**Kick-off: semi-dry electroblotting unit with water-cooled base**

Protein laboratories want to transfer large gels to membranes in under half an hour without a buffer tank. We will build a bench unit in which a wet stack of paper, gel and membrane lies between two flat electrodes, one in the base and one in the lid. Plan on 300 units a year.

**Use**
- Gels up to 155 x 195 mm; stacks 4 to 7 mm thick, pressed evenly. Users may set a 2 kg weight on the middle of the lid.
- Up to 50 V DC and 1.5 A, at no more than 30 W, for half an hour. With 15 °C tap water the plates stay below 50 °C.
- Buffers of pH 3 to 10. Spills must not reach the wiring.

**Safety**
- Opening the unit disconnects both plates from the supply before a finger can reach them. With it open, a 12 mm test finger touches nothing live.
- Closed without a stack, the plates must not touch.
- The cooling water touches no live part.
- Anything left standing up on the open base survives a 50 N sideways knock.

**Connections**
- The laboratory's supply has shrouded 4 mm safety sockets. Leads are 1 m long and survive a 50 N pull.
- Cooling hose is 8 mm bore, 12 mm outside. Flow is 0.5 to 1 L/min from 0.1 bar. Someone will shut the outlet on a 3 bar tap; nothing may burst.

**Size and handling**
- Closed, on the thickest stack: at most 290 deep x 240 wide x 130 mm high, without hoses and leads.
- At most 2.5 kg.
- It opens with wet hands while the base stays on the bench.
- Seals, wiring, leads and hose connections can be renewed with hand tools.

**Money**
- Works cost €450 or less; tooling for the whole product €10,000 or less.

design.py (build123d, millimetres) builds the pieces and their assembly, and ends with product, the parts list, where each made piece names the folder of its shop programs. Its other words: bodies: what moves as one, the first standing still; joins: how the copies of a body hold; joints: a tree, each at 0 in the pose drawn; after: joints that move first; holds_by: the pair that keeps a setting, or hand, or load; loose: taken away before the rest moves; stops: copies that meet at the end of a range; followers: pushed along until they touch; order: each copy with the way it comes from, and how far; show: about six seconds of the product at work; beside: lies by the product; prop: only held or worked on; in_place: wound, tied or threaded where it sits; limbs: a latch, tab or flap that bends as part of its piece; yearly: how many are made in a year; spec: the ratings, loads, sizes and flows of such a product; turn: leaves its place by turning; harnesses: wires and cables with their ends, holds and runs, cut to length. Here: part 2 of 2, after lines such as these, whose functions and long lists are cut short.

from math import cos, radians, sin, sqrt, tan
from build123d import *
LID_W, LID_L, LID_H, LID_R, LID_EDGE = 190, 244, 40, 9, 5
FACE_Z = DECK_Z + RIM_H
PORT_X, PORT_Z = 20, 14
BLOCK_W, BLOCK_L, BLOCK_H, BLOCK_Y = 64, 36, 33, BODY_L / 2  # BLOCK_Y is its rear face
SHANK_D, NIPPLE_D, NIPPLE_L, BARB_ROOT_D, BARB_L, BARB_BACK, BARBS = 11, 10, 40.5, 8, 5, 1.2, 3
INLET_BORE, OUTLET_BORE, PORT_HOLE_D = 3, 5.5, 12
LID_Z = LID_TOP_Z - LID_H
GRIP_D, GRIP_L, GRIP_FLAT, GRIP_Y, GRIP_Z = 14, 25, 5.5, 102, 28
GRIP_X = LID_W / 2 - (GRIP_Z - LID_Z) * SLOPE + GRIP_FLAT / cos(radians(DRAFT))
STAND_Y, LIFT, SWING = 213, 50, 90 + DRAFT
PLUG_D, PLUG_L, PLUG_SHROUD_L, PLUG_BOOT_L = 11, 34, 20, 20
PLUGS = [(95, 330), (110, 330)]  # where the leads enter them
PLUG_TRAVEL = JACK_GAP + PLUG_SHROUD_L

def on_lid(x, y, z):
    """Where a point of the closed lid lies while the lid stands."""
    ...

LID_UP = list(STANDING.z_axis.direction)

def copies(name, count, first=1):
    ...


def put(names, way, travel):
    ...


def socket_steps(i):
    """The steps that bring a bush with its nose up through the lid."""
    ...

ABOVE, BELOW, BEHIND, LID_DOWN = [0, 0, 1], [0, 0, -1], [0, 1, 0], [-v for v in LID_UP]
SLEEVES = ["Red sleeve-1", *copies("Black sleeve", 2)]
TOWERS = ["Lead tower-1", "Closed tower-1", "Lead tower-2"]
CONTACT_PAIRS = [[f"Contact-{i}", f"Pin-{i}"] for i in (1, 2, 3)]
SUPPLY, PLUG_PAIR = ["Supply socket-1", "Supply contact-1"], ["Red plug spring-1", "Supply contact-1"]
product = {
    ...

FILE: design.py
    "order": [
        {"put": ["Base shell-1"]},
        put(["Backing rail-1"], BELOW, 55),
        {"group": "jacket", "steps": [{"put": ["Channel plate-1"]}, put(["Channel cover-1"], BELOW, 10),
                                      put(["Port block-1", *copies("Pillar", 4)], BELOW, 10), put(copies("O-ring", 2), BEHIND, 20)]},
        put(["@jacket"], ABOVE, 55),
        put(copies("Spacer", 4), ABOVE, 15),
        {"put": ["Seal-1"], "in_place": "poured"},
        {"group": "anode", "steps": [{"put": ["Anode-1"]}, put(["Anode stud-1"], BELOW, 10)]},
        put(["@anode"], ABOVE, 40),
        {"put": ["Anode seal-1"], "in_place": "poured"},
        put(copies("Deck O-ring", 5), ABOVE, 15),
        put(copies("Guide post", 2) + SLEEVES, ABOVE, 15),
        put(copies("Pin", 3), ABOVE, 50),
        put(copies("Washer", 6), BELOW, 55),
        put(copies("Wave washer", 3) + copies("Post screw", 2), BELOW, 65),
        put(copies("Nut", 3), BELOW, 55),
        put(["Wave washer-4"], BELOW, 55),
        put(copies("Nut", 4, 4), BELOW, 55),
        put(["Inlet nipple-1", "Outlet nipple-1"], BEHIND, 45),
        put(copies("Nipple screw", 2), BELOW, 30),
        put(["Bottom plate-1"], BELOW, 15),
        put(copies("Bottom screw", 4), BELOW, 15),
        put(copies("Foot", 4), BELOW, 10),
        {"group": "lid", "steps": [
            {"put": ["Cathode-1"]},
            put(["Cathode tab-1"], LID_UP, 10),
            put(["Cathode tape-1"], LID_UP, 55),
            put(["Lid shell-1"], LID_UP, 90),
            put(["Lid liner-1"], LID_DOWN, 45),
            {"put": ["Cathode seal-1"], "in_place": "poured"},
            *[step for i in range(3) for step in socket_steps(i)],
            put(["Tab washer-1"], LID_UP, 10),
            put(["Tab nut-1"], LID_UP, 10),
            # Each lead is soldered and crimped on the bench; its free end then takes the tower, and last the plug
            {"group": "red lead", "steps": [{"put": ["Contact-1"]}, put(["Lead stop-1"], LID_UP, 10)]},
            {"group": "black lead", "steps": [{"put": ["Contact-3"]}, put(["Lead stop-2"], LID_UP, 10)]},
            put(["@red lead"], LID_UP, 20),
            put(["@black lead"], LID_UP, 20),
            put(TOWERS, LID_UP, 55),  # cemented while the sockets sit on the pins; then the lead bushes are tightened from below
            put(["Side grip-1"], [1, 0, 0], 10),
            put(["Side grip-2"], [-1, 0, 0], 10)]},
        put(["@lid"], ABOVE, 60),
        put(["Red plug-1", "Red plug spring-1", "Black plug-1", "Black plug spring-1"], ABOVE, 20),
        put(SUPPLY, ABOVE, 20),
    ],
    "show": [{"move": {"lid.turn": SWING}, "seconds": 1.8}, {"move": {"lid.slide": -LIFT}, "seconds": 1.2},
             {"move": {"lid.slide": 0}, "seconds": 1.2}, {"move": {"lid.turn": 0}, "seconds": 1.8}],
    "spec": {
        # Ratings on its separate, floating supply: 10 W dry, 30 W for half an hour with cooling water
        "volts": 50, "watts": 30, "grams": 2000, "range_c": [5, 50],
        "mates": [["Pin-1", "4 mm plug"], ["Contact-1", "4 mm socket"], ["Red plug-1", "4 mm plug"]],
        "wetted": ["Anode-1", "Cathode-1", *copies("Spacer", 4), "Lid liner-1", "Channel plate-1", "Seal-1", "Anode seal-1",
                   "Cathode seal-1", "Channel cover-1", "Port block-1", "Inlet nipple-1", "Outlet nipple-1", *copies("O-ring", 2)],
        "meets": ["water", "transfer buffer"],
        "flows": [{"of": "water", "bar": 0.1, "bore": INLET_BORE, "in": [-PORT_X, BLOCK_Y + NIPPLE_L - 2, PORT_Z],
                   "out": [PORT_X, BLOCK_Y + NIPPLE_L - 2, PORT_Z]}],
        "loads": [{"on": "Anode-1", "newtons": 30, "way": BELOW, "at": [0, 0, FACE_Z]}],
        "acts": [
            {"act": "lay the wet stack on the anode and roll it", "mate": "blot stack 155 x 195 x 5",
             "at": [0, 0, FACE_Z], "hold": "Base shell-1", "by": ["wet paper"], "curve": [[0, 0], [1, 3]], "source": "usual"},
            {"act": "lift the lid and turn it level", "joint": "lid.turn", "from": 0, "to": SWING, "grip": "Lid shell-1",
             "at": on_lid(LID_W / 2 - 1, 0, LID_Z + LID_H / 2), "hold": "Base shell-1", "by": ["weight"],
             "curve": [[0, 5.5], [25, 2.5], [42, 0], [SWING, -6]], "source": "worked"},
            {"act": "lower the lid until it rests", "joint": "lid.slide", "from": 0, "to": -LIFT, "grip": "Lid shell-1",
             "at": on_lid(LID_W / 2 - 1, 0, LID_Z + LID_H / 2), "hold": "Base shell-1", "by": CONTACT_PAIRS,
             "curve": [[0, -8], [-37, -8], [-38, -5.8], [-39, -6.3], [-LIFT, -6.3]], "source": "worked"},
            {"act": "hose on barb", "mate": "hose 8 x 12 silicone", "at": [-PORT_X, BLOCK_Y + NIPPLE_L, PORT_Z],
             "hold": "Base shell-1", "by": ["Inlet nipple-1"], "curve": [[0, 0], [5, 25], [11, 38], [17, 50]], "source": "worked"},
            {"act": "plug a lead into the supply", "joint": "plug", "from": 0, "to": PLUG_TRAVEL, "grip": "Red plug-1",
             "at": [PLUGS[1][0], PLUGS[1][1] - PLUG_L / 2, PLUG_D / 2], "hold": "Supply socket-1",
             "by": [PLUG_PAIR], "curve": [[0, 0], [14.3, 0], [15.3, 12], [18.3, 6], [PLUG_TRAVEL, 6]], "source": "worked"},
            # Two hands share this pull, one at each grip and post
            {"act": "pull the lid off, thumbs on the posts", "joint": "lid.slide", "from": -LIFT, "to": 0, "grip": "Side grip-1",
             "at": on_lid(GRIP_X, GRIP_Y, GRIP_Z), "hold": "Guide post-2", "by": CONTACT_PAIRS,
             "curve": [[-LIFT, 10], [-48, 9.7], [-38, 9.7], [-37, 8], [0, 8]], "source": "worked"},
        ],
    },
}
